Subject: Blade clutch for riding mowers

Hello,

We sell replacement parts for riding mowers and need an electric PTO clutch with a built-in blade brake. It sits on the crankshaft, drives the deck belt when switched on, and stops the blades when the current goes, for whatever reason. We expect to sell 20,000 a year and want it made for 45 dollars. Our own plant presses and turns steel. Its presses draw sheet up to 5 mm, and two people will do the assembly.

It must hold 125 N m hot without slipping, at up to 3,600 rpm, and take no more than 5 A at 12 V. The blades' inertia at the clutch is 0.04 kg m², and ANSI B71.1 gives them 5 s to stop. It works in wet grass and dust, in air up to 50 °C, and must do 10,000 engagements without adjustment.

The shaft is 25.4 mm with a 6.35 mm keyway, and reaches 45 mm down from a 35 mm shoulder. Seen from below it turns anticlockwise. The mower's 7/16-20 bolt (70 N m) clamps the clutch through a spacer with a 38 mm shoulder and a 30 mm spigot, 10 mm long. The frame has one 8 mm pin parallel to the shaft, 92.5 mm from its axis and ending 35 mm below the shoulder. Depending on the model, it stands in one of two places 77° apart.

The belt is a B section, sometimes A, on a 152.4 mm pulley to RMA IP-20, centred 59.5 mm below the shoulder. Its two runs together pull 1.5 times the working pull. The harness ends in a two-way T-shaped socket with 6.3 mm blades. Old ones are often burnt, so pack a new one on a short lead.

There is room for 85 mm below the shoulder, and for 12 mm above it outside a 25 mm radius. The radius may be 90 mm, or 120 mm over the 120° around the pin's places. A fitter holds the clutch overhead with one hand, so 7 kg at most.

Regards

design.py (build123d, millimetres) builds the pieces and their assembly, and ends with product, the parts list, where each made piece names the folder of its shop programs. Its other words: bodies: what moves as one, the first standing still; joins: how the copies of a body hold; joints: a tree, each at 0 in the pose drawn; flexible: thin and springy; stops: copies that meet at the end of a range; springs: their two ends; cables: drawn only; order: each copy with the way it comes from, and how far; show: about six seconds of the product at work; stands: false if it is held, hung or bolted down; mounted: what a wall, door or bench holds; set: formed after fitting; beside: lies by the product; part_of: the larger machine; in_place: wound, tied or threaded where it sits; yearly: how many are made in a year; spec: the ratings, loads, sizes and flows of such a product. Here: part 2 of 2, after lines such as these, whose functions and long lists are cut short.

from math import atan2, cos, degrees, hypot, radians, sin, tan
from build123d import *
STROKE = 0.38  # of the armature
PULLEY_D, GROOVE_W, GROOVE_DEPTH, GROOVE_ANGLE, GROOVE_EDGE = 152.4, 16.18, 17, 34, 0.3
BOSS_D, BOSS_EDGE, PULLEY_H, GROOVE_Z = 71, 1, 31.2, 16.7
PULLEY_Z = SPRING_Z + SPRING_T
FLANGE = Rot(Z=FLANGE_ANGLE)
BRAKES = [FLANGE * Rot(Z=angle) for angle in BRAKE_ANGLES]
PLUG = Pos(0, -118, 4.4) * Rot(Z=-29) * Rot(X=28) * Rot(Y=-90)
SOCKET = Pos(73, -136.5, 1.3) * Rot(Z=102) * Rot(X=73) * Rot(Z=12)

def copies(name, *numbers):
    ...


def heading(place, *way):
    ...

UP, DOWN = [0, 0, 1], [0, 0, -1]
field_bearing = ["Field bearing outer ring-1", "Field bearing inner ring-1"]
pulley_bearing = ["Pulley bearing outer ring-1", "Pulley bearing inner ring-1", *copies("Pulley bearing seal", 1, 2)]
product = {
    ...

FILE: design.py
    "order": [
        {"put": ["Field shell-1"]},
        {"put": ["Flux washer-1"], "from": UP, "travel": 40},
        {"put": ["Pole ring-1"], "from": UP, "travel": 45},
        {"put": field_bearing, "from": DOWN, "travel": 25},
        {"group": "coil", "steps": [
            {"put": ["Bobbin-1"]},
            {"put": copies("Coil tag", 1, 2), "from": DOWN, "travel": 15},
            {"put": ["Winding-1"], "in_place": "wound"},
            {"put": ["Coil case-1"], "from": UP, "travel": 40}]},  # moulded round them
        {"put": ["@coil"], "from": UP, "travel": 55},
        {"put": ["Potting-1"], "in_place": "poured"},  # back up, once the lead is soldered on
        {"group": "input", "steps": [{"put": ["Hub-1"]}, {"put": ["Rotor-1"], "from": UP, "travel": 50}]},
        {"put": ["Shim-1"], "from": UP, "travel": 30},
        {"put": ["@input"], "from": UP, "travel": 45},
        {"group": "output", "steps": [
            {"put": ["Armature-1"]},
            {"put": copies("Leaf spring", 1, 2, 3, 4, 5, 6), "from": UP, "travel": 15},
            {"put": copies("Spring rivet", 1, 2, 3, 4, 5, 6), "from": UP, "travel": 15},
            {"put": ["Pulley-1"], "from": UP, "travel": 20},
            {"put": copies("Spring rivet", *range(7, 13)), "from": DOWN, "travel": 20},
            {"put": pulley_bearing, "from": UP, "travel": 30},
            {"put": ["Snap ring-1"], "from": UP, "travel": 15}]},
        {"put": ["@output"], "from": UP, "travel": 30},
        {"put": copies("Magnet holder", 1, 2), "from": UP, "travel": 50},
        {"put": copies("Magnet", 1, 2), "from": UP, "travel": 50},  # both north up
        {"put": ["Centre block-1"], "path": [[0, 0, 3], heading(FLANGE, 40, 0, 0)]},
        *[{"put": [f"Pole plate-{k}"], "path": [[0, 0, 3.2], heading(place, 40, 0, 0)]} for k, place in enumerate(BRAKES, 1)],
        {"put": copies("Brake rivet", 1, 2, 3, 4, 5), "from": UP, "travel": 55},
        {"put": copies("Receptacle terminal", 1, 2), "from": UP, "travel": 20},  # crimped onto the lead's wires
        {"put": ["Plug housing-1"], "from": heading(PLUG, 0, 0, 1), "travel": 30},
        {"put": ["Socket housing-1"], "from": UP, "travel": 20},
        {"put": copies("Blade terminal", 1, 2), "from": heading(SOCKET, 0, 0, -1), "travel": 30},
    ],
    "show": [
        {"move": {"engine": 360, "slip": -360}, "seconds": 1.2, "steady": True},  # braked: the rotor runs, the pulley stands
        {"move": {"engage": STROKE}, "seconds": 0.4},
        {"move": {"engine": 1440}, "seconds": 3, "steady": True},  # engaged: the pulley is driven
        {"move": {"engage": 0}, "seconds": 0.4},
        {"move": {"engine": 1800, "slip": -720}, "seconds": 1.2, "steady": True},
    ],
    "spec": {"volts": 12, "watts": 49, "loads": [
        {"joint": "engine", "newton_metres": 142},
        {"on": "Pulley-1", "newtons": 2800, "way": [0, 1, 0], "at": [0, GROOVE_DEPTH - PULLEY_D / 2, PULLEY_Z + GROOVE_Z]}]},  # both runs of the belt at that torque
}
